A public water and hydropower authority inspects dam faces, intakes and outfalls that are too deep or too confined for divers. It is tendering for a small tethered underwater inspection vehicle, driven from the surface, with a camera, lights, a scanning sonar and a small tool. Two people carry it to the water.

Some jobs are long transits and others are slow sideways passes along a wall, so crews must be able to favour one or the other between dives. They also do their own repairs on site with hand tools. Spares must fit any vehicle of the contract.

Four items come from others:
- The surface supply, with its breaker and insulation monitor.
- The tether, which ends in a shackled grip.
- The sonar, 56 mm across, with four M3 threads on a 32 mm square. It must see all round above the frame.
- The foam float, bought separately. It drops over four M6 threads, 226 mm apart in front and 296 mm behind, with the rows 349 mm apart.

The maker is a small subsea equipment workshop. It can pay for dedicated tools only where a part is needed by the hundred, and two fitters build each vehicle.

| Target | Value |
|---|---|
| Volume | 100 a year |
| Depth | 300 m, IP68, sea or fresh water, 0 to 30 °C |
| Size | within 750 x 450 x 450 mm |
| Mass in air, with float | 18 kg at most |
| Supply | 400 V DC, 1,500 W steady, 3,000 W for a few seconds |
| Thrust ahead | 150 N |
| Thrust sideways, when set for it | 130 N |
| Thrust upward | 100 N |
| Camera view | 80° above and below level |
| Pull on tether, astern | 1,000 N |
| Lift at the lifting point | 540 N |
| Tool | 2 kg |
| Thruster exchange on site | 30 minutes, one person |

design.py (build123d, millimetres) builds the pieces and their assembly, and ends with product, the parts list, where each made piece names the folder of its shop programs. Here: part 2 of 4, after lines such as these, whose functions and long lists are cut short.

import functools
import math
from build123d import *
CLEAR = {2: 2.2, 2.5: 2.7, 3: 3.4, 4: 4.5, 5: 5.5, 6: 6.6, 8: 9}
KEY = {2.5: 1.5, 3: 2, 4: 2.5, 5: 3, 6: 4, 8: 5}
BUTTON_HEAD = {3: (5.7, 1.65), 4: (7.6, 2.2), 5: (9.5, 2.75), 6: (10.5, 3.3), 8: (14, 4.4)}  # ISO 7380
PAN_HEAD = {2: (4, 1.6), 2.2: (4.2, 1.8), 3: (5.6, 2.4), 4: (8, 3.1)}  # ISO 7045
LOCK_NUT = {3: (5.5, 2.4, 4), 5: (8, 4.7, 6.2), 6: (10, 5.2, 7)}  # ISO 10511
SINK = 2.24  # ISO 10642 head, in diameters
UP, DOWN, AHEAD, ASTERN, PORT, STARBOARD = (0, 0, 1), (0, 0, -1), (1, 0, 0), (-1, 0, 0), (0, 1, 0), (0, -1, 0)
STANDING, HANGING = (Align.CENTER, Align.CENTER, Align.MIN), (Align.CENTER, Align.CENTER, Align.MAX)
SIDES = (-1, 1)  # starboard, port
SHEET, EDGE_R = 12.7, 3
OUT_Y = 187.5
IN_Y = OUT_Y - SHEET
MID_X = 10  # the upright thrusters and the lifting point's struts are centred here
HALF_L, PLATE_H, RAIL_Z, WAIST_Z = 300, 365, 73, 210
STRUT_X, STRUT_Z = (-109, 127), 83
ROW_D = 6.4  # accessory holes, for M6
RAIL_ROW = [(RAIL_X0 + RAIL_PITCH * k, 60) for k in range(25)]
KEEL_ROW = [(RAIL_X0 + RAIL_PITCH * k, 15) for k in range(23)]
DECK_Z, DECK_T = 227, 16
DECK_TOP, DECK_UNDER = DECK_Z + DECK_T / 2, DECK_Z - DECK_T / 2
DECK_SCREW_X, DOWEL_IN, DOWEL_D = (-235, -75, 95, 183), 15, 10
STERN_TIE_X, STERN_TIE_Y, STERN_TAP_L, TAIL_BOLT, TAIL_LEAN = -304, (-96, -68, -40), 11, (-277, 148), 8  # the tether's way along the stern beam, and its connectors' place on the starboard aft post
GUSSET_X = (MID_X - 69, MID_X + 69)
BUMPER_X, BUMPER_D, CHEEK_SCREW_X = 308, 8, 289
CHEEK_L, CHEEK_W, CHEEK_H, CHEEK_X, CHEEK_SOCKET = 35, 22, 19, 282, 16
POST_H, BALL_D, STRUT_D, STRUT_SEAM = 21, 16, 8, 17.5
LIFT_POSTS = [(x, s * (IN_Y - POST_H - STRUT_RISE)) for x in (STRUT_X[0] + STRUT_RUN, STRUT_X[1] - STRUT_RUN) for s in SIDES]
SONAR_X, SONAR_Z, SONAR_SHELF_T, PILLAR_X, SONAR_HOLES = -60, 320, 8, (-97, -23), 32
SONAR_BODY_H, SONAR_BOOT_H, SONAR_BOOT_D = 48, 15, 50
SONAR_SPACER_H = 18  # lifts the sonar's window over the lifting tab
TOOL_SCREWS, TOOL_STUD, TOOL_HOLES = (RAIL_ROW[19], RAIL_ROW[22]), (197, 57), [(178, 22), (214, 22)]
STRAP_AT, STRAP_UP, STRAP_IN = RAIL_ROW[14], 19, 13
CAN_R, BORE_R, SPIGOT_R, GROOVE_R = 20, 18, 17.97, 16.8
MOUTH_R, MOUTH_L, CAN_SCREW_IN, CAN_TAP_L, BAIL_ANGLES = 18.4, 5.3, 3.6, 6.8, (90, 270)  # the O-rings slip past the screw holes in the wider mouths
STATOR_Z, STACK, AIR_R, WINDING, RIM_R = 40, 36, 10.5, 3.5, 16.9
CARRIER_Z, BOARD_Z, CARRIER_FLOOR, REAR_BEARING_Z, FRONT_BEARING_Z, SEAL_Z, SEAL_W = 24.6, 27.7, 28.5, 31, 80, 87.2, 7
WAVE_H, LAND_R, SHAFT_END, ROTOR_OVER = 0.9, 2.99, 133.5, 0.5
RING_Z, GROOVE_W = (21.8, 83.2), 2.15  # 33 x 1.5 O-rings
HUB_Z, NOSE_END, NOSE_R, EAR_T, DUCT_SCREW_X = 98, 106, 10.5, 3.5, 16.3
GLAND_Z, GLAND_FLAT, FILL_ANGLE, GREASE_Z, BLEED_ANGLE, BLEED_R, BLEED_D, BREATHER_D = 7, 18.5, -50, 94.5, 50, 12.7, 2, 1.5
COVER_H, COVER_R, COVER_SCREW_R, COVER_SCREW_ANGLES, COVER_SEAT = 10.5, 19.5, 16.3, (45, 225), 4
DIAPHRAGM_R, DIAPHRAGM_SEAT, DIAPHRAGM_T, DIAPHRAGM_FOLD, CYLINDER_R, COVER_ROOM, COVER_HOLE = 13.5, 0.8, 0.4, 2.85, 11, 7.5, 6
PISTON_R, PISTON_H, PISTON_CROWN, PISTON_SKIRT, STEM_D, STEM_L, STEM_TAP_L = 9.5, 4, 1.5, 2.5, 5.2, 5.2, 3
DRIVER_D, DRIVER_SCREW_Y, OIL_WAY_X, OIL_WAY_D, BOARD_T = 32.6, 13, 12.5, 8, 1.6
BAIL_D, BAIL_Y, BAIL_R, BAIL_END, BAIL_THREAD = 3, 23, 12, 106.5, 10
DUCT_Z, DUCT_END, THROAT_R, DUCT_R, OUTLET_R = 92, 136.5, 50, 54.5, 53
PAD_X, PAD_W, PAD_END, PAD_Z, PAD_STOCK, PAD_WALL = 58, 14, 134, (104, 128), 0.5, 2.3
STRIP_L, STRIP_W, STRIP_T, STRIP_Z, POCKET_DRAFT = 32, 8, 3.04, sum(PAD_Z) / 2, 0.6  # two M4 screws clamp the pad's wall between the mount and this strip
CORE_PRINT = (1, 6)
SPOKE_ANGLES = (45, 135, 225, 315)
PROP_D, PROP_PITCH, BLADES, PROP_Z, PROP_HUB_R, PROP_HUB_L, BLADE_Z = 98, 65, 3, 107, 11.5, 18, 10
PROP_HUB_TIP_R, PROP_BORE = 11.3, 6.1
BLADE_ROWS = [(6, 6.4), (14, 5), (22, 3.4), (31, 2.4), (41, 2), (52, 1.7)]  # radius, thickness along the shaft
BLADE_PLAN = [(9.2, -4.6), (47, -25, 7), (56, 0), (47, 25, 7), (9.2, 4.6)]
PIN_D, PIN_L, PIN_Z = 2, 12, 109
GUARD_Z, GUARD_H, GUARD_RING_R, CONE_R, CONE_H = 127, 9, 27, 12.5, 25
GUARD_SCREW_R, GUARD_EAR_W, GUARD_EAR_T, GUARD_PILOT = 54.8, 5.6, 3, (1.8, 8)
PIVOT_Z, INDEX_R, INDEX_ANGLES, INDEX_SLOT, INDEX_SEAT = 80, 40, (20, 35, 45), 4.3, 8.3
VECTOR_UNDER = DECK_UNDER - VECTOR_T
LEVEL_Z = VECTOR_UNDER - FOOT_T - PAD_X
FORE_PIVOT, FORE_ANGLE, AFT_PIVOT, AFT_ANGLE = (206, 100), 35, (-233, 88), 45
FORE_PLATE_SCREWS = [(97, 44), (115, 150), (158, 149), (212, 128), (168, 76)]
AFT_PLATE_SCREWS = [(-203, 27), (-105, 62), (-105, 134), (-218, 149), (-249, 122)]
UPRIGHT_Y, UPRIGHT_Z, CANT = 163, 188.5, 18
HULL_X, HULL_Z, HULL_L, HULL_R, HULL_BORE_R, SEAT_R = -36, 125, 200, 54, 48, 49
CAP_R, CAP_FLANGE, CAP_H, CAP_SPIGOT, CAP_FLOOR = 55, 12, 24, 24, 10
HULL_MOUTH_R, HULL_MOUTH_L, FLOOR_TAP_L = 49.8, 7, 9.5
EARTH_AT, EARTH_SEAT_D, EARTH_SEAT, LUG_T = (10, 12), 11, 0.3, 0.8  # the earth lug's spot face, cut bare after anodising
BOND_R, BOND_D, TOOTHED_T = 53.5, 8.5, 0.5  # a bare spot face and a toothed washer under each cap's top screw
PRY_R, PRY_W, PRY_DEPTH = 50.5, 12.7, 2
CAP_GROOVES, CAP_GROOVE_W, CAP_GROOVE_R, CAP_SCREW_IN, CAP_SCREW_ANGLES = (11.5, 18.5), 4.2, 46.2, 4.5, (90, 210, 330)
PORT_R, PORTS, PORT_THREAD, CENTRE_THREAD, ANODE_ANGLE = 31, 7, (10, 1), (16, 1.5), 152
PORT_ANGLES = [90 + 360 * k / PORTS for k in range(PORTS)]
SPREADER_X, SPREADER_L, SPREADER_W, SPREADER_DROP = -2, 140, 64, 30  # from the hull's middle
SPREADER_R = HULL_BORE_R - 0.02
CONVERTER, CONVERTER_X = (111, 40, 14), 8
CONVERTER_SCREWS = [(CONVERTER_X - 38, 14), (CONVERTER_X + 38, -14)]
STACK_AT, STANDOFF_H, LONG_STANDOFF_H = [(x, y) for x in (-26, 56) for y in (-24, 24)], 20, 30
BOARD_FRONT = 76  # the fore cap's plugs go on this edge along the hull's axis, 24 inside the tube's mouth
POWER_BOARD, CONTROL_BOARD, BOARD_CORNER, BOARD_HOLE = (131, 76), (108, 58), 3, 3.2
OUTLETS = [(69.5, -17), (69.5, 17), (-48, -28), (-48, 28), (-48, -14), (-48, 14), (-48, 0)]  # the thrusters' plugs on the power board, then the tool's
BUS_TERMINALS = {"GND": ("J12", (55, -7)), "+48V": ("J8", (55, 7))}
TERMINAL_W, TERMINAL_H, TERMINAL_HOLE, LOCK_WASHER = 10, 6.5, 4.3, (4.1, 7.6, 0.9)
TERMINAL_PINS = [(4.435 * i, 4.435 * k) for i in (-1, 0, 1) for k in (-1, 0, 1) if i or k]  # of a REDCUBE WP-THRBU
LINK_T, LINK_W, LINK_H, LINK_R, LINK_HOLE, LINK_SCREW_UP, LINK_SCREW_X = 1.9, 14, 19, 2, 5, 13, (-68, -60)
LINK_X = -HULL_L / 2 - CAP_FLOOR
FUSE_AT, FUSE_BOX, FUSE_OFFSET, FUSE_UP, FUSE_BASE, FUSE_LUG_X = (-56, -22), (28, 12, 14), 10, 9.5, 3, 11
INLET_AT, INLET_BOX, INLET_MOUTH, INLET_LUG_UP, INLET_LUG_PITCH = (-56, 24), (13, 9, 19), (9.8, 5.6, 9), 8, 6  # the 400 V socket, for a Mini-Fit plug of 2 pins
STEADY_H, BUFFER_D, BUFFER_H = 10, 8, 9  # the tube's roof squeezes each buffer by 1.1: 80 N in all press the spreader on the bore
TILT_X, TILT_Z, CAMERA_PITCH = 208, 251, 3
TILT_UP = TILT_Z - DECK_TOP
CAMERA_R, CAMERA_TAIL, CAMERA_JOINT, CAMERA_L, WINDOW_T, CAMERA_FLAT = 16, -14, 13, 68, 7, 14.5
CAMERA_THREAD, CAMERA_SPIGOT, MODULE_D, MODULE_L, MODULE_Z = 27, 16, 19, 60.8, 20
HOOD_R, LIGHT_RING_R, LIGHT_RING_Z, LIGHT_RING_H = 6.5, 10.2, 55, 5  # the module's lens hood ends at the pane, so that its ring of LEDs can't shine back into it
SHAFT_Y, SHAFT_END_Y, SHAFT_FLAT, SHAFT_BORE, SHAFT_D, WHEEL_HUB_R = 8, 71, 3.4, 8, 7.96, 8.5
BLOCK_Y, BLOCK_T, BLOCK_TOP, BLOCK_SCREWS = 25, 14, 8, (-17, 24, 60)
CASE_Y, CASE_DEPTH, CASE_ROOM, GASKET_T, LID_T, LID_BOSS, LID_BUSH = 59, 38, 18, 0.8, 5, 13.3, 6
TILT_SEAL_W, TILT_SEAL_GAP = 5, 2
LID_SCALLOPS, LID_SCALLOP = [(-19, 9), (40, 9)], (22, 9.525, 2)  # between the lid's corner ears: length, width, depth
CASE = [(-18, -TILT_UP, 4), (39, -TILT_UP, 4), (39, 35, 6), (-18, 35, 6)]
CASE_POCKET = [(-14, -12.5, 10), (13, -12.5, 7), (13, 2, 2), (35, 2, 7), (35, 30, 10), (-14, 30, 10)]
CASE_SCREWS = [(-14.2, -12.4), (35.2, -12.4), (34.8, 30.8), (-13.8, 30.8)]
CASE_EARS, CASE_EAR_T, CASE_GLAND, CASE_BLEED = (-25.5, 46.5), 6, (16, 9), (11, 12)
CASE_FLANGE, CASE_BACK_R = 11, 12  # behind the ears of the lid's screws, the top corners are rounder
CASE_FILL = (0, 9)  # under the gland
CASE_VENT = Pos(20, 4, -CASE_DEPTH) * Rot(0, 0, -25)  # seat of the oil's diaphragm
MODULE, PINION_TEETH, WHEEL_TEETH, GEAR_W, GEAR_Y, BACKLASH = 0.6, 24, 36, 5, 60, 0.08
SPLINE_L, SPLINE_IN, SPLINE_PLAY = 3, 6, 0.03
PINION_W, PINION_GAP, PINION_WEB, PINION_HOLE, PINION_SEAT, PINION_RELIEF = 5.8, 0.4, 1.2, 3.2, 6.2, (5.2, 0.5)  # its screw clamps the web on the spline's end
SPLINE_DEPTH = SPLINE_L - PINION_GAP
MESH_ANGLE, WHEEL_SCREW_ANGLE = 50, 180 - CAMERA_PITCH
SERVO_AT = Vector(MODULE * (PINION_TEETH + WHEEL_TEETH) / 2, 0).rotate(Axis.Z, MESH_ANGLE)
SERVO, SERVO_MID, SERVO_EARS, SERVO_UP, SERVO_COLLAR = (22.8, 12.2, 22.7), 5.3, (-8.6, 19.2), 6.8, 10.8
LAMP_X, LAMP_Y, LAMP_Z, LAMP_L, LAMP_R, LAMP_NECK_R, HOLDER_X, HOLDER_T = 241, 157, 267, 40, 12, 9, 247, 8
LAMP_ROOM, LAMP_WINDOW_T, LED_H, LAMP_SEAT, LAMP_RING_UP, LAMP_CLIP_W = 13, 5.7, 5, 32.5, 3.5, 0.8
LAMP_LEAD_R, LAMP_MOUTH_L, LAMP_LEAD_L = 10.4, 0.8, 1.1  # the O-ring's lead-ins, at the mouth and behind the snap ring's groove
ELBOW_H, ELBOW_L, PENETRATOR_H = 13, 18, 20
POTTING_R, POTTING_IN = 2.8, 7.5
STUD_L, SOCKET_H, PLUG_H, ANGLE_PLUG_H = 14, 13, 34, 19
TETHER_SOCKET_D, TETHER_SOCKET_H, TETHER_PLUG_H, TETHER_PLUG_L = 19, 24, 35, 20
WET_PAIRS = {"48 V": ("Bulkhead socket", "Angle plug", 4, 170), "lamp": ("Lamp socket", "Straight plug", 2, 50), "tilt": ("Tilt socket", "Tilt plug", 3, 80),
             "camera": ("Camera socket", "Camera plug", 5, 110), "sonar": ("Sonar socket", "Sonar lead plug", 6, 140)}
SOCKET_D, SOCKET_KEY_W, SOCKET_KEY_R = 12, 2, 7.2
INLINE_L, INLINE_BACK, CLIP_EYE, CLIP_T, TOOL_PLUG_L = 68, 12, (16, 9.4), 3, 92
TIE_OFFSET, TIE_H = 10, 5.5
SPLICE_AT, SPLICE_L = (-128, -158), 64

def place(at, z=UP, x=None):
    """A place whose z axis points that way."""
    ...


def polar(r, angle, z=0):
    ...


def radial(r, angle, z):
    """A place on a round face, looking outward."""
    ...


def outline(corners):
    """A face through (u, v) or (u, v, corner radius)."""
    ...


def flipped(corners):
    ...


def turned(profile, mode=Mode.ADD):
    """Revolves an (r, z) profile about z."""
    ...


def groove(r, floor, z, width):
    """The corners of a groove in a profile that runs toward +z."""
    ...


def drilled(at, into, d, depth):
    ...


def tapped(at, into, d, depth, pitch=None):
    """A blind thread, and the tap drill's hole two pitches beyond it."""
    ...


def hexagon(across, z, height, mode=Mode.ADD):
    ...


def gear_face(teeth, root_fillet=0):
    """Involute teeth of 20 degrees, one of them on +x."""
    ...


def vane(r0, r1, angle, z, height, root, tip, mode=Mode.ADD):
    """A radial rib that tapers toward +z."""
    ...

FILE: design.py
def make_duct(moulded=False):
    """Drafted both ways from its throat. A pocket for the nut strip cores its pad from the outlet's side, and leaves the bore's wall whole."""
    with BuildPart() as duct:
        turned([(THROAT_R, HUB_Z), (THROAT_R + 1.6, DUCT_Z, 1.2), (DUCT_R - 0.2, DUCT_Z, 1.2), (DUCT_R, HUB_Z), (OUTLET_R, DUCT_END, 1), (THROAT_R + 0.5, DUCT_END, 1)])
        turned([(NOSE_R + 0.1, HUB_Z), (CAN_R, HUB_Z), (CAN_R - 0.2, HUB_Z + EAR_T), (NOSE_R + 2.7, HUB_Z + EAR_T), (NOSE_R + 2.4, NOSE_END), (NOSE_R + 0.2, NOSE_END)])
        for a in SPOKE_ANGLES:
            vane(NOSE_R + 1, THROAT_R + 1, a, HUB_Z, NOSE_END - HUB_Z, 4.8, 3.6)
        for s in SIDES:
            drilled((s * DUCT_SCREW_X, 0, HUB_Z), UP, CLEAR[3], EAR_T)
        for a in BAIL_ANGLES:
            vane(NOSE_R + 1, BAIL_Y + 4.5, a, HUB_Z, EAR_T, 9, 8.6)
            drilled(polar(BAIL_Y, a, HUB_Z), UP, CLEAR[3], EAR_T)
        vane(THROAT_R + 1, PAD_X + 1 if moulded else PAD_X, 0, HUB_Z, PAD_END - HUB_Z, PAD_W, PAD_W - 1.4)
        with BuildSketch(Plane.XY.offset(STRIP_Z - STRIP_L / 2)), Locations((PAD_X - PAD_WALL, 0)):
            Rectangle(STRIP_T + 0.2, STRIP_W + 0.2, align=(Align.MAX, Align.CENTER))
        extrude(amount=DUCT_END - HUB_Z, taper=-POCKET_DRAFT, mode=Mode.SUBTRACT)
        with BuildSketch(Plane.XY.offset(HUB_Z)), Locations((DUCT_R + 0.1, 0)):  # through this slit the pocket's core rests in the mould's other half
            Rectangle(*CORE_PRINT, align=(Align.MIN, Align.CENTER))
        extrude(amount=STRIP_T, taper=-POCKET_DRAFT, mode=Mode.SUBTRACT)
        for a in SPOKE_ANGLES:  # a rib for each of the guard's screws, and over it a notch for the guard's ear
            with Locations(Rot(0, 0, a) * Pos(GUARD_SCREW_R, 0, HUB_Z)):
                Cone(3.1, 2.7, GUARD_Z - HUB_Z, align=STANDING)
            with Locations(Rot(0, 0, a) * Pos(GUARD_SCREW_R, 0, DUCT_Z)):  # cored from the inlet
                Cone(2.1, 1.7, GUARD_Z - GUARD_PILOT[1] + 0.5 - DUCT_Z, align=STANDING, mode=Mode.SUBTRACT)
            vane(THROAT_R - 1, DUCT_R, a, GUARD_Z, DUCT_END - GUARD_Z, GUARD_EAR_W + 0.3, GUARD_EAR_W + 0.8, Mode.SUBTRACT)
        if moulded:
            split(bisect_by=Plane((PAD_X + PAD_STOCK, 0, HUB_Z), z_dir=Vector(AHEAD).rotate(Axis.Y, -0.6)), keep=Keep.BOTTOM)
        else:
            for z in PAD_Z:
                drilled((PAD_X, 0, z), ASTERN, CLEAR[4], PAD_WALL)
            for a in SPOKE_ANGLES:
                drilled(polar(GUARD_SCREW_R, a, GUARD_Z), DOWN, *GUARD_PILOT)
    return duct.part


def make_nut_strip():
    with BuildPart() as strip:
        with BuildSketch():
            RectangleRounded(STRIP_L, STRIP_W, 1.5)
        extrude(amount=STRIP_T)
        with Locations(*[(z - STRIP_Z, 0) for z in PAD_Z]):
            Hole(4 / 2)
    return strip.part


@functools.cache
def blade_sheet():
    """The screw surface with its thickness, wider than a blade."""
    sections = []
    for r, thick in BLADE_ROWS:
        half = 2 + 0.56 * r
        rise = PROP_PITCH * math.atan(half / r) / (2 * math.pi)
        lead, trail = Vector(r, half, BLADE_Z + rise), Vector(r, -half, BLADE_Z - rise)
        land, belly = Vector(0, 0, 0.45), Vector(0, 0, thick / 2)
        sections.append(Wire([*[Edge.make_spline([lead + land * s, Vector(r, 0, BLADE_Z) + belly * s, trail + land * s], parameters=[0, 0.5, 1]) for s in SIDES],
                              *[Edge.make_line(p - land, p + land) for p in (lead, trail)]]))
    return Solid.make_loft(sections)


@functools.cache
def blade_plan():
    """A blade's outline as seen along the shaft, over the hub's length."""
    with BuildPart() as plan:
        with BuildSketch():
            add(outline(BLADE_PLAN))
            Circle(PROP_D / 2, mode=Mode.INTERSECT)
        extrude(amount=PROP_HUB_L)
    return plan.part


def propeller_hub():
    """As moulded, with a drafted bore and the slot for the drive pin."""
    with BuildPart() as hub:
        turned([(2.9, 0), (6.2, 0), (6.5, PROP_HUB_L - 3), (8.7, PROP_HUB_L - 3), (9, 0), (PROP_HUB_R, 0), (PROP_HUB_TIP_R, PROP_HUB_L), (2.7, PROP_HUB_L)])  # coring
        Box(PIN_D + 0.1, PIN_L + 3, PIN_Z - PROP_Z + PIN_D / 2, align=STANDING, mode=Mode.SUBTRACT)
    return hub.part


def make_propeller():
    blade = blade_sheet() & blade_plan()
    with BuildPart() as propeller:
        add(propeller_hub())
        Hole(PROP_BORE / 2)
        with PolarLocations(0, BLADES):
            add(blade)
    return propeller.part


def make_outlet_guard():
    """Its ears lie in the duct's notches and are screwed from the outlet."""
    with BuildPart() as guard:
        turned([(CONE_R - 2.4, 0), (CONE_R, 0), (CONE_R - 2.5, 12, 30), (2.6, CONE_H, 3), (0, CONE_H), (0, CONE_H - 3), (1.4, CONE_H - 3), (CONE_R - 4.8, 11.5, 27)])
        turned([(GUARD_RING_R - 1.2, 0), (GUARD_RING_R + 1.2, 0), (GUARD_RING_R + 0.9, GUARD_H), (GUARD_RING_R - 0.9, GUARD_H)])
        for a in SPOKE_ANGLES:
            vane(CONE_R - 2.3, GUARD_RING_R, a + 45, 0, GUARD_H - 2, 2.4, 1.8)
            vane(GUARD_RING_R, THROAT_R + 2, a, 0, GUARD_H, 2.4, 1.8)
            vane(THROAT_R - 3, GUARD_SCREW_R + GUARD_EAR_W / 2, a, 0, GUARD_EAR_T, GUARD_EAR_W, GUARD_EAR_W - 0.2)
            drilled(polar(GUARD_SCREW_R, a), UP, 2.4, GUARD_EAR_T)
        turned([(THROAT_R + 1.8, GUARD_EAR_T), (DUCT_R, GUARD_EAR_T), (DUCT_R, GUARD_H), (THROAT_R + 1.4, GUARD_H)], Mode.SUBTRACT)  # draft on the spokes' ends
    return guard.part


# ---- Pressure hull
def make_hull_tube():
    end, seat = HULL_L / 2, HULL_L / 2 - CAP_SPIGOT - 1
    half = [(HULL_R, end), (HULL_MOUTH_R + 0.5, end), (HULL_MOUTH_R, end - 1), (HULL_MOUTH_R, end - HULL_MOUTH_L), (SEAT_R, end - HULL_MOUTH_L - 2.2),
            (SEAT_R, seat), (HULL_BORE_R, seat - 1)]  # 98 H8 seal seats behind mouths that let the O-rings past the screw holes
    with BuildPart() as tube:
        turned(half + flipped(half))
        for s in SIDES:
            for a in CAP_SCREW_ANGLES:
                drilled(polar(HULL_R, a, s * (end - CAP_SCREW_IN)), polar(-1, a), CLEAR[4], 7)
            drilled((0, BOND_R, s * (end - CAP_SCREW_IN)), PORT, BOND_D, 1)
    return tube.part


def make_end_cap():
    """z runs outward from the tube's end, y is up. Seven M10 x 1 ports stand round one M16 x 1.5."""
    spigot = SEAT_R - 0.04
    with BuildPart() as cap:
        turned([(0, CAP_FLOOR), (37, CAP_FLOOR), (37, -9), (42, -9), (42, -CAP_SPIGOT), (spigot - 0.5, -CAP_SPIGOT), (spigot, 1.4 - CAP_SPIGOT),
                *[c for z in CAP_GROOVES[::-1] for c in groove(spigot, CAP_GROOVE_R, -z, CAP_GROOVE_W)],
                (spigot, 0.2 - HULL_MOUTH_L), (HULL_MOUTH_R - 0.05, 0.2 - HULL_MOUTH_L), (HULL_MOUTH_R - 0.05, 0), (CAP_R, 0), (CAP_R, CAP_H, CAP_H - CAP_FLANGE), (0, CAP_H)])
        Hole(CENTRE_THREAD[0] / 2)
        with Locations(*[polar(PORT_R, a) for a in PORT_ANGLES]):
            Hole(PORT_THREAD[0] / 2)
        with BuildSketch(), PolarLocations(PRY_R + PRY_W, 2):  # notches for prying the cap off
            SlotOverall(2 * PRY_W, PRY_W)
        extrude(amount=PRY_DEPTH, mode=Mode.SUBTRACT)
        for a in CAP_SCREW_ANGLES:
            tapped(polar(HULL_MOUTH_R, a, -CAP_SCREW_IN), polar(-1, a), 4, 9)
        tapped((0, CAP_R, CAP_FLANGE / 2), STARBOARD, 6, 12)
        for x, y in ((0, LINK_SCREW_UP - SPREADER_DROP), EARTH_AT):
            tapped((x, y, CAP_FLOOR), UP, 4, FLOOR_TAP_L)
        drilled((*EARTH_AT, CAP_FLOOR), UP, EARTH_SEAT_D, EARTH_SEAT)
        tapped(polar(CAP_R, ANODE_ANGLE, CAP_FLANGE / 2), polar(-1, ANODE_ANGLE), 4, 10)
    return cap.part


def make_heat_spreader():
    """Lies in thermal grease on the tube's 96 H8 bore; its flat top is z = 0."""
    with BuildPart() as spreader:
        with BuildSketch(Plane.YZ.offset(SPREADER_X)):
            with Locations((0, SPREADER_DROP)):
                Circle(SPREADER_R)
            Rectangle(SPREADER_W, HULL_R, align=(Align.CENTER, Align.MAX), mode=Mode.INTERSECT)
        extrude(amount=SPREADER_L / 2, both=True)
        for x, y in [*STACK_AT, *CONVERTER_SCREWS, FUSE_AT, INLET_AT, *[(x, 0) for x in LINK_SCREW_X]]:
            tapped((x, y, 0), DOWN, 3, 7.5)
    return spreader.part


def make_spreader_link():
    t, end = LINK_T, LINK_SCREW_X[1] + 5 - LINK_X
    with BuildPart() as link:
        extrude(Plane.XZ * outline([(end, 0), (0, 0, LINK_R + t), (0, LINK_H), (t, LINK_H), (t, t, LINK_R), (end, t)]), LINK_W / 2, both=True)
        drilled((0, 0, LINK_SCREW_UP), AHEAD, LINK_HOLE, t)  # wide, so that the spreader settles on the tube
        for x in LINK_SCREW_X:
            drilled((x - LINK_X, 0, 0), UP, CLEAR[3], t)
    return link.part


def make_stack_board(size, holes=()):
    with BuildPart() as board:
        with BuildSketch():
            with Locations((BOARD_FRONT - size[0] / 2, 0)):
                RectangleRounded(*size, BOARD_CORNER)
            with Locations(*STACK_AT):
                Circle(BOARD_HOLE / 2, mode=Mode.SUBTRACT)
            for at, d in holes:
                with Locations(at):
                    Circle(d / 2, mode=Mode.SUBTRACT)
        extrude(amount=BOARD_T)
    return board.part


def make_power_board():
    pegs = [((x + 1.7, y), 3) for x, y in OUTLETS[:2]]  # of the side-entry Micro-Fit headers
    pins = [((x + dx, y + dy), 1.85) for _, (x, y) in BUS_TERMINALS.values() for dx, dy in TERMINAL_PINS]
    return make_stack_board(POWER_BOARD, pegs + pins + [(at, TERMINAL_HOLE) for _, at in BUS_TERMINALS.values()])


def make_control_board():
    return make_stack_board(CONTROL_BOARD)


# ---- Camera: z is the line of sight from the tilt axis, +y the tilt shaft's side
def make_camera_hub():
    z, end, thread = CAMERA_JOINT, CAMERA_JOINT + CAMERA_SPIGOT, CAMERA_THREAD / 2
    with BuildPart() as hub:
        turned([(0, CAMERA_TAIL), (CAMERA_R - 1, CAMERA_TAIL), (CAMERA_R, CAMERA_TAIL + 1), (CAMERA_R, z), (13.97, z), *groove(13.97, 12.8, z + 3.5, GROOVE_W),
                (13.97, z + 6.5), (12.6, z + 6.5), (12.6, z + 9), (thread, z + 9), (thread, end - 0.8), (thread - 0.8, end),
                (MODULE_D / 2 + 0.05, end), (MODULE_D / 2 + 0.05, MODULE_Z), (7, MODULE_Z), (7, 6), (5, 6), (5, -6), (0, -6)])  # spigot and inside
        drilled((0, -CAMERA_FLAT, 0), STARBOARD, 13, 3)
        drilled((0, 0, 0), STARBOARD, 8, CAMERA_R)
        drilled((0, SHAFT_Y, 0), PORT, SHAFT_BORE, CAMERA_R)
        drilled((0, SHAFT_Y + 3.5, CAMERA_TAIL), UP, 3, -CAMERA_TAIL)
    return hub.part


def make_camera_barrel():
    z, end, thread = CAMERA_JOINT, CAMERA_JOINT + CAMERA_L, CAMERA_THREAD / 2
    with BuildPart() as barrel:
        turned([(14.4, z), (CAMERA_R, z), (CAMERA_R, end), (14.4, end), (14, end - 1), (14, end - 7), (thread - 0.5, end - 8), (thread - 0.5, z + CAMERA_SPIGOT + 2),
                (thread, z + CAMERA_SPIGOT + 2), (thread, z + 8), (14, z + 7.5), (14, z + 1)])  # inside
    return barrel.part


def make_camera_window():
    with BuildPart() as window:
        turned([(0, 0), (10.5, 0), (10.5, -6.5), (13.6, -6.5), (13.95, -5.7), *groove(13.95, 12.8, -3.2, GROOVE_W), (13.95, 0), (CAMERA_R, 0), (CAMERA_R, WINDOW_T, 2), (0, WINDOW_T)])
    return window.part


def make_tilt_shaft():
    length = SHAFT_END_Y - SHAFT_Y
    with BuildPart() as shaft:
        turned([(0, 0), (3.5, 0), (SHAFT_D / 2, 1.2), (SHAFT_D / 2, length - 1.2), (3.5, length), (0, length)])
        with Locations((SHAFT_FLAT + 1, 0, 0), (SHAFT_FLAT + 1, 0, length)):  # flats for the set screws
            Box(2, 6, 13, mode=Mode.SUBTRACT)
    return shaft.part


def make_tilt_spacer():
    return make_ring(SHAFT_BORE + 0.2, 12, BLOCK_Y - CAMERA_R - 0.2)


def make_tilt_block():
    x0, x1 = BLOCK_SCREWS[0] - 6, BLOCK_SCREWS[2] + 6
    with BuildPart() as block:
        extrude(outline([(x0, -TILT_UP), (x1, -TILT_UP), (x1, BLOCK_TOP, 2), (54, BLOCK_TOP, 4), (43, 15, 12), (32, BLOCK_TOP, 4),
                         (18, BLOCK_TOP, 4), (4, 19, 13), (-10, BLOCK_TOP, 4), (x0, BLOCK_TOP, 2)]), -BLOCK_T)
        Hole(SHAFT_BORE / 2 + 0.1)  # the shaft runs in the acetal, wetted by the sea
        for x in BLOCK_SCREWS:
            drilled((x, -TILT_UP, -BLOCK_T / 2), PORT, CLEAR[4], TILT_UP + BLOCK_TOP)
    return block.part


def case_ports():
    """The oil goes in low on the aft face, and the air leaves at the top."""
    return [place((CASE_BLEED[0], CASE[2][1], -CASE_BLEED[1]), PORT), place((CASE[0][0], CASE_FILL[0], -CASE_FILL[1]), ASTERN)]


def make_tilt_case():
    (x0, _, _), (x1, _, _), *top = CASE
    ear, middle, aft, fore = CASE_EAR_T - TILT_UP, -CASE_DEPTH / 2, CASE_EARS[0] - 4.5, CASE_EARS[1] + 4.5
    foot = [(x0, ear, 3.5), (aft, ear), (aft, -TILT_UP), (fore, -TILT_UP), (fore, ear), (x1, ear, 3.5)]
    with BuildPart() as case:
        extrude(outline(foot + top), -CASE_FLANGE)
        extrude(outline(foot + [(x, y, CASE_BACK_R) for x, y, _ in top]), -CASE_DEPTH)
        extrude(outline(CASE_POCKET), -CASE_ROOM, mode=Mode.SUBTRACT)
        with BuildSketch(), Locations(SERVO_AT + (SERVO_MID, 0)):  # the servo's well
            RectangleRounded(SERVO[0] + 0.6, 22, 4.5)
        extrude(amount=-CASE_ROOM - 17, mode=Mode.SUBTRACT)
        for x, y in CASE_SCREWS:
            tapped((x, y, 0), DOWN, 3, 8)
        for x in SERVO_EARS:
            tapped(SERVO_AT + (x, 0, -CASE_ROOM), DOWN, 2, 5)
        for x in CASE_EARS:
            drilled((x, -TILT_UP, middle), PORT, CLEAR[4], CASE_EAR_T)
        drilled((x0, CASE_GLAND[0], -CASE_GLAND[1]), AHEAD, 8, 6)
        for p in case_ports():
            drilled(p.position, way(p, DOWN), 5, 6)
        drilled(CASE_VENT.position, UP, 2 * CYLINDER_R, 5)
        drilled(CASE_VENT.position, UP, 2 * DIAPHRAGM_R + 0.6, DIAPHRAGM_SEAT)
        for a in COVER_SCREW_ANGLES:
            tapped(spot(CASE_VENT, *polar(COVER_SCREW_R, a)), UP, 3, 7)
    return case.part


def make_tilt_lid():
    """Its boss holds two 8 x 16 x 5 shaft seals, its wall an 8 x 10 bush. The gap between the seals is greased through a cross hole, which stays open and keeps it at sea pressure."""
    with BuildPart() as lid:
        extrude(outline(CASE), LID_T)
        with BuildSketch(Plane.XY.offset(LID_T)), Locations(*LID_SCALLOPS):
            SlotCenterToCenter(*LID_SCALLOP[:2], rotation=90)
        extrude(amount=-LID_SCALLOP[2], mode=Mode.SUBTRACT)
        Cylinder(11, LID_T + LID_BOSS, align=STANDING)
        drilled((0, 0, LID_T + LID_BOSS), DOWN, 16, LID_T + LID_BOSS - LID_BUSH)
        drilled((-12, 0, LID_BUSH + TILT_SEAL_W + TILT_SEAL_GAP / 2), AHEAD, BREATHER_D, 24)
        Hole(10 / 2)
        with Locations(*CASE_SCREWS):  # close holes keep the gears' centres
            Hole(3.1 / 2)
    return lid.part


def make_tilt_gasket():
    with BuildPart() as gasket:
        with BuildSketch():
            add(outline(CASE))
            add(outline([(x, y, r + 2) for x, y, r in CASE_POCKET]), mode=Mode.SUBTRACT)
            with Locations(*CASE_SCREWS):
                Circle(3.1 / 2, mode=Mode.SUBTRACT)
        extrude(amount=1)
    return gasket.part


def make_tilt_wheel():
    with BuildPart() as wheel:
        extrude(gear_face(WHEEL_TEETH), GEAR_W, dir=UP)
        Cylinder(WHEEL_HUB_R, SHAFT_END_Y - GEAR_Y, align=STANDING)
        Hole(SHAFT_BORE / 2)
        drilled((0, 0, GEAR_W + 3), polar(1, WHEEL_SCREW_ANGLE), 3, WHEEL_HUB_R + 1)
    return wheel.part


def serration(play=0):
    """The 25-tooth, 4.8 mm spline of micro servos."""
    return [tuple(polar(2.4 - 0.25 * (k % 2) + play, 360 * k / 50))[:2] for k in range(50)]


def make_tilt_pinion():
    """Its spline is blind and ends in a groove for the broach's chips."""
    with BuildPart() as pinion:
        extrude(gear_face(PINION_TEETH, 1.2), PINION_W, dir=UP)
        extrude(outline(serration(SPLINE_PLAY)), SPLINE_DEPTH, mode=Mode.SUBTRACT)
        drilled((0, 0, SPLINE_DEPTH), DOWN, *PINION_RELIEF)
        drilled((0, 0, SPLINE_DEPTH), UP, PINION_HOLE, PINION_WEB)
        drilled((0, 0, SPLINE_DEPTH + PINION_WEB), UP, PINION_SEAT, PINION_W)
    return pinion.part


# ---- Lamps: z is the beam
def make_lamp_body():
    """The sea presses the window on its seat, and a snap ring keeps it in."""
    floor, clip = LAMP_L - LAMP_ROOM, LAMP_SEAT + LAMP_WINDOW_T
    with BuildPart() as body:
        turned([(4, 0), (LAMP_NECK_R - 0.6, 0), (LAMP_NECK_R, 0.6), (LAMP_NECK_R, 15), (LAMP_R - 1, 17), *groove(LAMP_R - 1, 9, 19, 1.5), (LAMP_R - 1, 21.25), (9, 21.25), (9, 22.75),
                (LAMP_R, 22.75), *groove(LAMP_R, 9, 25, 1.5), *groove(LAMP_R, 11.2, 28, 1.5), *groove(LAMP_R, 11.2, 31, 1.5),
                (LAMP_R, LAMP_L - 0.6), (LAMP_R - 0.6, LAMP_L), (LAMP_LEAD_R, LAMP_L), (10, LAMP_L - LAMP_MOUTH_L),
                (10, clip + LAMP_CLIP_W), (10.5, clip + LAMP_CLIP_W), (10.5, clip), (LAMP_LEAD_R, clip), (10, clip - LAMP_LEAD_L),
                (10, LAMP_SEAT), (8.5, LAMP_SEAT), (8.5, floor), (6, floor), (6, 7), (4, 7)])  # inside
    return body.part


def make_lamp_window():
    with BuildPart() as window:
        turned([(0, 0), (9.95, 0), *groove(9.95, 8.8, LAMP_RING_UP, 2), (9.95, LAMP_WINDOW_T), (0, LAMP_WINDOW_T)])
    return window.part


def make_lamp_holder():
    drop = LAMP_Z - DECK_TOP
    with BuildPart() as holder:
        extrude(outline([(-6, -drop), (6, -drop), (6, -17, 4), (14, -8, 6), (14, 11, 9), (-11, 11, 10.5), (-11, -7, 6), (-6, -15, 4)]), HOLDER_T / 2, both=True)
        Hole(LAMP_NECK_R + 0.05)
        tapped((0, -drop, 0), PORT, 4, 11)
        drilled((0, 0, 0), AHEAD, 3, 15)
    return holder.part


# ---- Bought units
def make_stator_stack():
    with BuildPart() as stack:
        turned([(AIR_R, 0), (BORE_R - 0.02, 0), (BORE_R - 0.02, STACK), (AIR_R, STACK)])
        with PolarLocations(AIR_R, 9):
            Box(2.4, 1.2, STACK, align=STANDING, mode=Mode.SUBTRACT)
    return stack.part


def make_stator_windings():
    with BuildPart() as windings:
        for z, way in ((0, -1), (STACK, 1)):
            turned([(12, z), (16.4, z), (16.4, z + way * WINDING, 1), (12, z + way * WINDING, 1)])
    return windings.part


def make_magnet_rotor():
    with BuildPart() as rotor:
        turned([(4, -ROTOR_OVER), (AIR_R - 0.4, -ROTOR_OVER), (AIR_R - 0.4, STACK + ROTOR_OVER), (4, STACK + ROTOR_OVER)])
        with Locations((0, 0, -ROTOR_OVER)), PolarLocations(AIR_R, 8):
            Box(4, 0.5, STACK + 2 * ROTOR_OVER, align=STANDING, mode=Mode.SUBTRACT)
    return rotor.part


def make_wave_washer():
    """At its working height; free, it stands 1.9 high."""
    wave = (WAVE_H - 0.2) / 2
    edges = [Edge.make_spline([polar(r, a, wave + wave * math.cos(math.radians(3 * a))) for a in range(0, 360, 10)], periodic=True) for r in (5.9, 7.3)]
    with BuildPart() as washer:
        extrude(Face.make_surface_from_curves(*edges), 0.2, dir=UP)
    return washer.part


def make_diaphragm():
    """Its fold rolls between the piston and the cover's bore; the fabric bears the pressure, so the rubber is thin and rolls with little force."""
    t, fold, r = DIAPHRAGM_T, -DIAPHRAGM_FOLD, 0.7
    with BuildPart() as diaphragm:
        turned([(0, 0), (PISTON_R, 0, 0.5), (PISTON_R, fold, r), (CYLINDER_R, fold, r), (CYLINDER_R, -0.2), (DIAPHRAGM_R, -0.2), (DIAPHRAGM_R, DIAPHRAGM_SEAT),
                (CYLINDER_R - t, DIAPHRAGM_SEAT, 0.5), (CYLINDER_R - t, fold + t, r - t), (PISTON_R + t, fold + t, r - t), (PISTON_R + t, t, 0.5 + t), (0, t)])
    return diaphragm.part


def make_compensator_spring():
    with BuildPart() as spring:
        turned([(3.3, -COVER_ROOM), (4, -COVER_ROOM), (6.9, -PISTON_CROWN), (6.2, -PISTON_CROWN)])
    return spring.part


def make_circlip(groove_d, width, lug, gap, thickness):
    """Sprung into its groove; width and lug are negative in a bore."""
    r = groove_d / 2
    eye_r, eye = r + lug / 2, 0.48 * abs(lug)
    turn = math.degrees(math.asin((gap / 2 + eye - 0.2) / eye_r))
    with BuildPart() as clip:
        with BuildSketch():
            Circle(max(r, r + width))
            Circle(min(r, r + width), mode=Mode.SUBTRACT)
            with Locations(*[polar(eye_r, s * turn) for s in SIDES]):
                Circle(eye)
                Circle(eye / 2, mode=Mode.SUBTRACT)
            Rectangle(2 * groove_d, gap, align=(Align.MIN, Align.CENTER), mode=Mode.SUBTRACT)
        extrude(amount=thickness)
    return clip.part

def make_snap_ring(bore, outside, thickness):
    with BuildPart() as ring:
        Cylinder(outside / 2, thickness, align=STANDING)
        Hole(bore / 2)
        with Locations((0, -outside / 2)):
            Box(4, outside / 2, thickness, align=STANDING, mode=Mode.SUBTRACT)
    return ring.part


def make_fuse_holder():
    """Two clips with solder lugs inside an insulating wall; its screw stands on an ear outside, 12 mm of creepage away. The fuse lies along x."""
    with BuildPart() as holder:
        Box(*FUSE_BOX, align=STANDING)
        with Locations((0, 0, FUSE_BASE)):
            Box(FUSE_BOX[0] - 2.4, FUSE_BOX[1] - 2.4, FUSE_BOX[2], align=STANDING, mode=Mode.SUBTRACT)
        with GridLocations(15, 0, 2, 1):
            Box(4, 6, FUSE_UP + 0.5, align=STANDING)
        with GridLocations(2 * FUSE_LUG_X, 0, 2, 1):
            Box(0.6, 3, FUSE_UP, align=STANDING)
        drilled((-10.2, 0, FUSE_UP), AHEAD, 5.2, 20.4)
        with Locations((0, -FUSE_OFFSET)):
            Box(10, 8, FUSE_BASE, align=STANDING)
            Hole(CLEAR[3] / 2)
    return holder.part


def make_power_inlet():
    """A shrouded socket with two solder lugs at its side; its screw stands on an ear, as the fuse holder's does."""
    with BuildPart() as inlet:
        Box(*INLET_BOX, align=STANDING)
        with Locations((0, 0, INLET_BOX[2])):
            Box(*INLET_MOUTH, align=HANGING, mode=Mode.SUBTRACT)
        with Locations((-INLET_BOX[0] / 2, 0, INLET_LUG_UP)), GridLocations(0, INLET_LUG_PITCH, 1, 2):
            Box(4, 0.6, 3)
        with Locations((0, 1 - FUSE_OFFSET)):
            Box(10, 10, FUSE_BASE, align=STANDING)
        drilled((0, -FUSE_OFFSET, 0), UP, CLEAR[3], FUSE_BASE)
    return inlet.part


def make_fuse():
    half = [(0, 10), (2.6, 10), (2.6, 5), (2.3, 5)]
    with BuildPart() as fuse:
        turned(half + flipped(half))
    return fuse.part


def make_ring(bore, outside, width):
    with BuildPart() as ring:
        Cylinder(outside / 2, width, align=STANDING)
        Hole(bore / 2)
    return ring.part


def make_shaft_seal(d, width):
    """For a 16 mm bore, as moulded: lip and rim are 0.15 and 0.1 tight. The lip faces +z."""
    r = d / 2
    with BuildPart() as seal:
        turned([(7.65, 0), (8.1, 0.7), (8.1, width - 0.5), (7.8, width), (6.9, width), (6.9, 0.28 * width), (r + 1.9, 0.28 * width), (r + 2.3, 0.88 * width),
                (r + 1.5, 0.95 * width), (r - 0.15, 0.72 * width), (r + 1.3, 0.28 * width), (r + 1.3, 0)])
    return seal.part


def make_o_ring(bore, cord):
    with BuildPart() as ring:
        Torus((bore + cord) / 2, cord / 2)
    return ring.part


def make_elbow_penetrator():
    """M8 x 1; the lead leaves along +x."""
    with BuildPart() as elbow:
        turned([(0, -7), (4, -7), (4, 0), (6, 0), (6, ELBOW_H + 6, 5), (0, ELBOW_H + 6)])
        hexagon(12, 2, 4)
        with Locations(place((0, 0, ELBOW_H), AHEAD)):
            Cone(5.5, 4, ELBOW_L, align=STANDING)
    return elbow.part


def make_penetrator():
    """M8 x 1."""
    with BuildPart() as penetrator:
        turned([(0, -6), (4, -6), (4, 0), (6, 0), (6, 2), (5, 2), (5, 9), (0, 9)])
        hexagon(11, 2, 4)
        Hole(POTTING_R)
    return penetrator.part


def make_penetrator_boot():
    """Moulded round the insulated cores, which run through it."""
    with BuildPart() as boot:
        turned([(0, -POTTING_IN), (POTTING_R, -POTTING_IN), (POTTING_R, 9), (5.6, 9), (5.6, 13), (3.2, PENETRATOR_H), (0, PENETRATOR_H)])
    return boot.part


def make_port_fitting(d, height, stud=PORT_THREAD[0], across=17):
    """A body on a threaded stud with a face seal: socket, depth sensor or plug."""
    with BuildPart() as fitting:
        turned([(0, -STUD_L), (stud / 2, -STUD_L), (stud / 2, 0), (d / 2, 0), (d / 2, height, 0.8), (0, height)])
        hexagon(across, 0, 5)
    return fitting.part


def socket_keys(service, play=0, mode=Mode.ADD):
    with Locations(*[Rot(0, 0, a) * Pos(0, 0, 5) for a in (0, WET_PAIRS[service][3])]):
        Box(SOCKET_KEY_R + play, SOCKET_KEY_W + 2 * play, SOCKET_H - 5, align=(Align.MIN, Align.CENTER, Align.MIN), mode=mode)


def make_wet_socket(service):
    body = make_port_fitting(SOCKET_D, SOCKET_H)
    with BuildPart() as socket:
        add(body)
        socket_keys(service)
    return socket.part


def make_tether_plug():
    """Too large for any other socket; its whip leaves along +x, over the other plugs."""
    r = TETHER_SOCKET_D / 2 - 0.2
    with BuildPart() as plug:
        turned([(r, 5), (13, 5), (13, TETHER_PLUG_H + 8, 4), (0, TETHER_PLUG_H + 8), (0, TETHER_SOCKET_H), (r, TETHER_SOCKET_H)])
        with Locations(place((0, 0, TETHER_PLUG_H), AHEAD)):
            Cone(7, 5.5, TETHER_PLUG_L, align=STANDING)
    return plug.part


def make_straight_plug(service):
    with BuildPart() as plug:
        turned([(5.8, 5), (9, 5), (9, 22, 2), (6, 23), (4, PLUG_H), (0, PLUG_H), (0, SOCKET_H), (5.8, SOCKET_H)])
        socket_keys(service, 0.1, Mode.SUBTRACT)
    return plug.part


def make_angle_plug():
    with BuildPart() as plug:
        turned([(5.8, 5), (9.5, 5), (9.5, ANGLE_PLUG_H + 7, 3), (0, ANGLE_PLUG_H + 7), (0, SOCKET_H), (5.8, SOCKET_H)])
        with Locations(place((0, 0, ANGLE_PLUG_H), AHEAD)):
            Cone(5.8, 4.6, ELBOW_L, align=STANDING)
        socket_keys("48 V", 0.1, Mode.SUBTRACT)
    return plug.part


def make_converter():
    with BuildPart() as converter:
        with Locations((CONVERTER_X, 0)):
            Box(*CONVERTER, align=STANDING)
        with Locations(*CONVERTER_SCREWS):
            Hole(CLEAR[3] / 2)
    return converter.part


def make_bus_terminal():
    with BuildPart() as terminal:
        Box(TERMINAL_W, TERMINAL_W, TERMINAL_H, align=STANDING)
        with Locations(*TERMINAL_PINS):
            Box(1.1, 1.1, 2.5, align=HANGING)
        Hole(4 / 2)
    return terminal.part


def make_standoff(height):
    with BuildPart() as standoff:
        hexagon(5.5, 0, height)
        Cylinder(1.5, 6, align=HANGING)
        drilled((0, 0, height), DOWN, 3, 6)
    return standoff.part


def make_tray_buffer():
    with BuildPart() as buffer:
        turned([(0, -6), (1.5, -6), (1.5, 0), (BUFFER_D / 2, 0), (BUFFER_D / 2, BUFFER_H, BUFFER_D / 2 - 0.1), (0, BUFFER_H)])
    return buffer.part


def make_camera_module():
    with BuildPart() as module:
        turned([(0, 0), (MODULE_D / 2, 0), (MODULE_D / 2, LIGHT_RING_Z), (HOOD_R, LIGHT_RING_Z), (HOOD_R, MODULE_L), (HOOD_R - 0.6, MODULE_L), (4, MODULE_L - 2), (0, MODULE_L - 2)])
    return module.part


def make_camera_led_ring():
    with BuildPart() as ring:
        Cylinder(LIGHT_RING_R, LIGHT_RING_H, align=STANDING)
        Hole(HOOD_R)
        with Locations((0, 0, LIGHT_RING_H)), PolarLocations((HOOD_R + LIGHT_RING_R) / 2, 12):
            Cone(0.6, 1.4, 1.5, align=HANGING, mode=Mode.SUBTRACT)
    return ring.part


def make_servo_case():
    with BuildPart() as case:
        with Locations((SERVO_MID, 0, SERVO_UP)):
            Box(*SERVO, align=HANGING)
        with Locations((SERVO_MID, 0)):
            Box(32.3, SERVO[1], 2.5, align=STANDING)
        Cylinder(5.8, SERVO_COLLAR, align=STANDING)
        drilled((0, 0, SERVO_COLLAR), DOWN, 4.9, SPLINE_IN + 0.1)
        with Locations(*[(x, 0) for x in SERVO_EARS]):
            Hole(CLEAR[2] / 2)
    return case.part


def make_servo_output():
    with BuildPart() as output:
        extrude(outline(serration()), SPLINE_L)
        Cylinder(2.42, SPLINE_IN, align=HANGING)
        Hole(3 / 2)
    return output.part


def make_led_module():
    with BuildPart() as module:
        turned([(0, 0), (8.4, 0), (8.4, LED_H), (0, LED_H)])
        with Locations((0, 0, LED_H)), PolarLocations(5, 6):
            Cone(1, 2.4, 3, align=HANGING, mode=Mode.SUBTRACT)
    return module.part


def make_sonar_body():
    with BuildPart() as body:
        turned([(0, 0), (28, 0), (28, 21.5), (27.4, 22), (28, 22.5), (28, 37, 2), (25, 41), (25, 45), (27, 45), (27, SONAR_BODY_H, 1), (0, SONAR_BODY_H)])
        for p in GridLocations(SONAR_HOLES, SONAR_HOLES, 2, 2).locations:
            drilled(p.position, UP, 3, 7)
        with Locations(SONAR_SOCKET):
            Cylinder(8, 8, align=HANGING)
    return body.part


def make_sonar_boot():
    with BuildPart() as boot:
        Cylinder(SONAR_BOOT_D / 2, SONAR_BOOT_H, align=STANDING)
    return boot.part


def make_sonar_cap():
    with BuildPart() as cap:
        turned([(0, 0), (SONAR_BOOT_D / 2, 0), (SONAR_BOOT_D / 2, 2.8, 2.5), (11, 4.5, 160), (0, 4.5)])
    return cap.part


def make_sonar_plug():
    with BuildPart() as plug:
        turned([(0, 0), (6.5, 0), (6.5, 4), (5, 4), (5, 13, 2), (0, 13)])
        with Locations(place((0, 0, 8), AHEAD)):
            Cone(4, 3, 12, align=STANDING)
    return plug.part


def make_inline_connector():
    with BuildPart() as connector:
        turned([(0, -INLINE_BACK), (3.5, -INLINE_BACK), (8, -7, 3), (8, 14, 3), (6, 20), (5.5, 42), (4.5, INLINE_L), (0, INLINE_L)])
    return connector.part


def make_p_clip():
    with BuildPart() as clip:
        with BuildSketch(Plane.XZ):
            with Locations(CLIP_EYE):
                Circle(CLIP_EYE[1])
            with Locations((CLIP_EYE[0] / 2 - 3, CLIP_T / 2)):
                Rectangle(CLIP_EYE[0] + 6, CLIP_T)
            with Locations(CLIP_EYE):
                Circle(8, mode=Mode.SUBTRACT)
        extrude(amount=6, both=True)
        drilled((0, 0, 0), UP, 5.3, CLIP_T)
    return clip.part


def make_tie_mount():
    with BuildPart() as mount:
        with Locations((4, 0)):
            Box(19, 9.5, 2, align=STANDING)
        with Locations((TIE_OFFSET, 0)):
            Box(7, 9.5, TIE_H, align=STANDING)
        with Locations((TIE_OFFSET, 0, 2)):
            Box(4, 9.5, 1.8, align=STANDING, mode=Mode.SUBTRACT)
        Hole(CLEAR[4] / 2)
    return mount.part


def make_rail_tie_mount():
    """Its barbed stem is pushed into an accessory hole."""
    stem_r = (ROW_D + 0.09) / 2  # over the folded barbs
    with BuildPart() as mount:
        turned([(0, -8), (2.4, -8), (stem_r, -6.5), (stem_r, 0), (6.5, 0), (6.5, 2), (0, 2)])
        Box(7, 9.5, TIE_H, align=STANDING)
        with Locations((0, 0, 2)):
            Box(4, 9.5, 1.8, align=STANDING, mode=Mode.SUBTRACT)
    return mount.part


def make_tool_connector():
    """The grabber's inline socket with its fluted locking sleeve and dummy plug."""
    with BuildPart() as connector:
        turned([(0, -TOOL_PLUG_L), (4, -TOOL_PLUG_L), (6, -82), (9.5, -81), (9.5, -42), (7.5, -41), (7.5, -32), (10, -31), (10, 8, 3), (5, 12), (4.5, 52), (0, 52)])
        with Locations((0, 0, -66)), PolarLocations(10, 8):
            Box(3, 3, 32, mode=Mode.SUBTRACT)
    return connector.part


def make_ball_strap():
    """A rubber loop with a ball-ended tail; y is up from its screw, z inboard."""
    eye, tail = Vector(0, STRAP_UP, STRAP_IN), polar(1, 142)
    with BuildPart() as strap:
        with Locations((0, 6)):
            Box(12, 26, 2, align=STANDING)
        with Locations(place(eye, AHEAD)):
            Cylinder(12.5, 9)
        with Locations(place((0, 15, 3), tail + (0, 0, 0.25))):
            Cylinder(2.5, 30, align=STANDING)
            with Locations((0, 0, 30)):
                Sphere(6)
        with Locations(place(eye, AHEAD)):
            Cylinder(10, 30, mode=Mode.SUBTRACT)
        with Locations((0, 0)):
            Box(40, 2 * (RAIL_Z - STRAP_AT[1]) + 1, 10, align=HANGING, mode=Mode.SUBTRACT)
        drilled((0, 0, 0), UP, CLEAR[6], 2)
    return strap.part


def make_tether_splice():
    """Hangs from its top face."""
    with BuildPart() as splice:
        turned([(0, 0), (12, 0, 3), (12, -36, 12), (6.5, -54, 12), (6.5, -SPLICE_L), (0, -SPLICE_L)])
        drilled((0, 0, 0), DOWN, 5, 11)
    return splice.part


# ---- Fasteners
def shank(d, length):
    return [(0, -length), (0.38 * d, -length), (d / 2, 0.12 * d - length)]


def make_button_screw(d, length):
    head, height = BUTTON_HEAD[d]
    with BuildPart() as screw:
        turned([*shank(d, length), (d / 2, 0), (head / 2, 0), (head / 2, 0.2 * height), (0.38 * head, 0.8 * height, 0.45 * head), (0.26 * head, height), (0, height)])
        hexagon(KEY[d] - 0.05 * (d < 4), height, -0.6 * height, Mode.SUBTRACT)
    return screw.part


def make_pan_screw(d, length, point=0):
    head, height = PAN_HEAD[d]
    with BuildPart() as screw:
        turned([*([(0, -length), (0.2, -length), (d / 2, point - length)] if point else shank(d, length)), (d / 2, 0), (head / 2, 0), (head / 2, height, 0.55 * height), (0, height)])
        with Locations((0, 0, height)):
            for a in (0, 90):
                Box(0.55 * head, 0.14 * head, height, rotation=(0, 0, a), mode=Mode.SUBTRACT)
    return screw.part


def make_countersunk_screw(d, length):
    with BuildPart() as screw:
        turned([*shank(d, length), (d / 2, (1 - SINK) * d / 2), (SINK * d / 2, 0), (0, 0)])
        hexagon(KEY[d], 0, -0.45 * d, Mode.SUBTRACT)
    return screw.part


def make_set_screw(d, length):
    with BuildPart() as screw:
        turned([*shank(d, length), (d / 2, 0), (0, 0)])
        hexagon(d / 2, 0, -d / 2, Mode.SUBTRACT)
    return screw.part


def make_lock_nut(d):
    across, body, height = LOCK_NUT[d]
    with BuildPart() as nut:
        hexagon(across, 0, body)
        turned([(0, body), (0.47 * across, body), (0.4 * across, height), (0, height)])
        Hole(d / 2)
    return nut.part


def make_toothed_washer():
    with BuildPart() as washer:
        Cylinder(4, TOOTHED_T, align=STANDING)
        Hole(4.3 / 2)
        with PolarLocations(4, 8):
            Box(1.8, 1, TOOTHED_T, align=STANDING, mode=Mode.SUBTRACT)
    return washer.part


def make_drive_pin():
    with BuildPart() as pin:
        Cylinder(PIN_D / 2, PIN_L, align=STANDING)
        chamfer(pin.edges().filter_by(GeomType.CIRCLE), 0.2)
    return pin.part


def make_barrel_nut(length):
    with BuildPart() as barrel:
        Cylinder(DOWEL_D / 2, length)
        chamfer(barrel.edges().filter_by(GeomType.CIRCLE), 0.5)
        Cylinder(3, 2 * DOWEL_D, rotation=(0, 90, 0), mode=Mode.SUBTRACT)
        with Locations((0, 0, length / 2)):
            Box(2 * DOWEL_D, 1.5, 3, mode=Mode.SUBTRACT)
    return barrel.part


# ---- Places
def spot(location, x=0, y=0, z=0):
    return [round(v, 3) for v in (location * Pos(x, y, z)).position]


def way(location, direction=UP):
    return [round(v, 6) for v in (location * Pos(*direction)).position - location.position]


FLIP = Rot(180, 0, 0)
PIVOTS = [place((x, s * y, VECTOR_UNDER), UP, (end * math.cos(math.radians(a)), -s * math.sin(math.radians(a)), 0))
          for (x, y), a, end in ((FORE_PIVOT, FORE_ANGLE, 1), (AFT_PIVOT, AFT_ANGLE, -1)) for s in SIDES]
THRUSTERS = [p * place((-PIVOT_Z, 0, LEVEL_Z - VECTOR_UNDER), AHEAD, UP) for p in PIVOTS]
THRUSTERS += [place((MID_X, s * UPRIGHT_Y, UPRIGHT_Z), Vector(UP).rotate(Axis.X, s * CANT), Vector(0, -s, 0).rotate(Axis.X, s * CANT)) for s in SIDES]
STATIONS = ["fore starboard", "fore port", "aft starboard", "aft port", "upright starboard", "upright port"]
ELBOWS = [t * place((GLAND_FLAT, 0, GLAND_Z), AHEAD, (0, s, 0)) for t, s in zip(THRUSTERS, (-1, 1, 1, -1, 1, -1))]
DRIVER = Pos(0, 0, BOARD_Z) * FLIP
HULL = place((HULL_X, 0, HULL_Z), AHEAD, PORT)
CAPS = [place((HULL_X + s * HULL_L / 2, 0, HULL_Z), (s, 0, 0), (0, s, 0)) for s in (1, -1)]  # fore, aft
CAP_PORTS = [[c * Rot(0, 0, a) * Pos(PORT_R, 0, CAP_H) for a in PORT_ANGLES] for c in CAPS]
BLANK_PORT, DEPTH_PORT = 0, 3  # of the aft cap
PLUG_TURNS = {(0, 2): -50, (0, 5): 50, (1, 1): 0, (1, 2): 20, (1, 4): 0, (1, 5): -20, (1, 6): 0}  # of the 48 V sockets and their angle plugs, by cap and port
SERVICES = {**dict.fromkeys(PLUG_TURNS, "48 V"), (0, 1): "lamp", (0, 4): "lamp", (0, 6): "tilt", (0, 0): "camera", (0, 3): "sonar"}
SOCKETS = {(cap, k): CAP_PORTS[cap][k] * Rot(0, 0, PLUG_TURNS.get((cap, k), 0)) for cap, k in SERVICES}
TETHER = CAPS[1] * Pos(0, 0, CAP_H) * Rot(0, 0, 65)
EARTH = CAPS[1] * Pos(*EARTH_AT, CAP_FLOOR + EARTH_SEAT) * FLIP  # on the bare seat: toothed washer, lug, spring washer, screw
BONDS = [c * radial(BOND_R, CAP_SCREW_ANGLES[0], -CAP_SCREW_IN) for c in CAPS]
ANODE = CAPS[1] * radial(CAP_R, ANODE_ANGLE, CAP_FLANGE / 2)  # its current passes a toothed washer and its screw into the cap's masked thread
TRAY = Pos(HULL_X, 0, HULL_Z - SPREADER_DROP)
FUSE, INLET = (TRAY * Pos(*at) * Rot(0, 0, 90) * Pos(0, FUSE_OFFSET) for at in (FUSE_AT, INLET_AT))
BOARDS = [TRAY * Pos(0, 0, STANDOFF_H), TRAY * Pos(0, 0, STANDOFF_H + BOARD_T + LONG_STANDOFF_H)]
TERMINAL_TOPS = [BOARDS[0] * Pos(*at, BOARD_T + TERMINAL_H) for _, at in BUS_TERMINALS.values()]
CAMERA = place((TILT_X, 0, TILT_Z), Vector(AHEAD).rotate(Axis.Y, -CAMERA_PITCH), Vector(DOWN).rotate(Axis.Y, -CAMERA_PITCH))
CASE_AT = place((TILT_X, CASE_Y, TILT_Z), STARBOARD, AHEAD)
LID = CASE_AT * Pos(0, 0, GASKET_T)
CASE_OIL = [CASE_AT * p for p in case_ports()]
VENTS = [*THRUSTERS, CASE_AT * CASE_VENT]
SERVO_SEAT = CASE_AT * Pos(SERVO_AT.X, SERVO_AT.Y, -CASE_ROOM)
WHEEL = place((TILT_X, GEAR_Y, TILT_Z), PORT, AHEAD)
LAMPS = [place((LAMP_X, s * LAMP_Y, LAMP_Z), AHEAD, PORT) for s in SIDES]
HOLDERS = [place((HOLDER_X, s * LAMP_Y, LAMP_Z), (-s, 0, 0), (0, -s, 0)) for s in SIDES]
PENETRATORS = [*[p * FLIP for p in LAMPS], CAMERA * place((0, -CAMERA_FLAT, 0), STARBOARD, AHEAD), CASE_AT * place((CASE[0][0], CASE_GLAND[0], -CASE_GLAND[1]), ASTERN, PORT)]
GUSSETS = [place((x, s * IN_Y, DECK_TOP), (-s, 0, 0), (0, -s, 0)) for x in GUSSET_X for s in SIDES]
STRUT_ENDS = [(Vector(x, s * (IN_Y - POST_H), STRUT_Z), Vector(*top, DECK_UNDER - POST_H)) for (x, s), top in zip([(x, s) for x in STRUT_X for s in SIDES], LIFT_POSTS)]
SONAR = Pos(SONAR_X, 0, SONAR_Z + SONAR_SPACER_H)
SONAR_SOCKET = place(polar(31, -32, 17), polar(1, -32), polar(1, 58, -0.35))  # the lead leaves downward, clear of the lifting tab's eye
INLINE_CLIP = place((108, -55, DECK_TOP), UP, polar(1, 215))
INLINE = INLINE_CLIP * place((CLIP_EYE[0], 0, CLIP_EYE[1]), PORT)
TAIL_CLIPS = [place((TAIL_BOLT[0], k * CLIP_T - IN_Y, TAIL_BOLT[1]), PORT, Vector(x).rotate(Axis.Y, -TAIL_LEAN)) for k, x in enumerate((AHEAD, ASTERN))]  # power, data
TAIL_PLUGS = [place(spot(clip, CLIP_EYE[0], 0, CLIP_EYE[1]), Vector(DOWN).rotate(Axis.Y, -TAIL_LEAN)) for clip in TAIL_CLIPS]
STERN_MOUNTS = [place((STERN_TIE_X, y, DECK_UNDER), DOWN, STARBOARD) for y in STERN_TIE_Y]
STRAP = place((STRAP_AT[0], -IN_Y, STRAP_AT[1]), PORT, ASTERN)
TOOL_PLUG = place(spot(STRAP, 0, STRAP_UP, STRAP_IN), AHEAD)
SHELF = Pos(0, -IN_Y, TOOL_SCREWS[0][1])
RAIL_MOUNTS = [place((x, -IN_Y, z), PORT, Vector(DOWN).rotate(Axis.Y, a))  # keep the tether's tails from the aft thruster and off the ground
               for (x, z), a in ((RAIL_ROW[3], 20), (RAIL_ROW[5], 5), (KEEL_ROW[3], 90))]
TIE_MOUNTS = {name: place((x, y, DECK_TOP if z == UP else DECK_UNDER), z, polar(1, a)) for name, (x, y, z, a) in {
    "upright starboard": (-88, -92, DOWN, 270), "upright port": (-88, 92, DOWN, 90),
    "camera": (132, -43, UP, 270), "lamp starboard": (146, -43, UP, 270), "sonar": (160, -43, UP, 270), "lamp port": (160, 43, UP, 90)}.items()}


def sockets(service):
    return [p for port, p in SOCKETS.items() if SERVICES[port] == service]


def ball_post(ball, axis, toward):
    axis = Vector(axis)
    return place(ball - axis * POST_H, axis, toward - ball - axis * (toward - ball).dot(axis))


def outside(spots, sides=SIDES, y=OUT_Y):
    return [place((x, s * y, z), (0, s, 0)) for s in sides for x, z in spots]


def both(spots):
    return [(x, s * y) for s in SIDES for x, y in spots]


def above(spots, z=DECK_TOP):
    return [Pos(x, y, z) for x, y in spots]


def below(spots, z=DECK_UNDER):
    return [Pos(x, y, z) * FLIP for x, y in spots]


# Heads and nuts on polyethylene or nylon have washers; their places by size and by what is fastened
PLATE_BOLTS = both([FORE_PLATE_SCREWS[0], AFT_PLATE_SCREWS[0]])
CHEEK_BOLTS = outside([(CHEEK_SCREW_X, DECK_Z)], y=IN_Y + (SHEET + CHEEK_W) / 2)
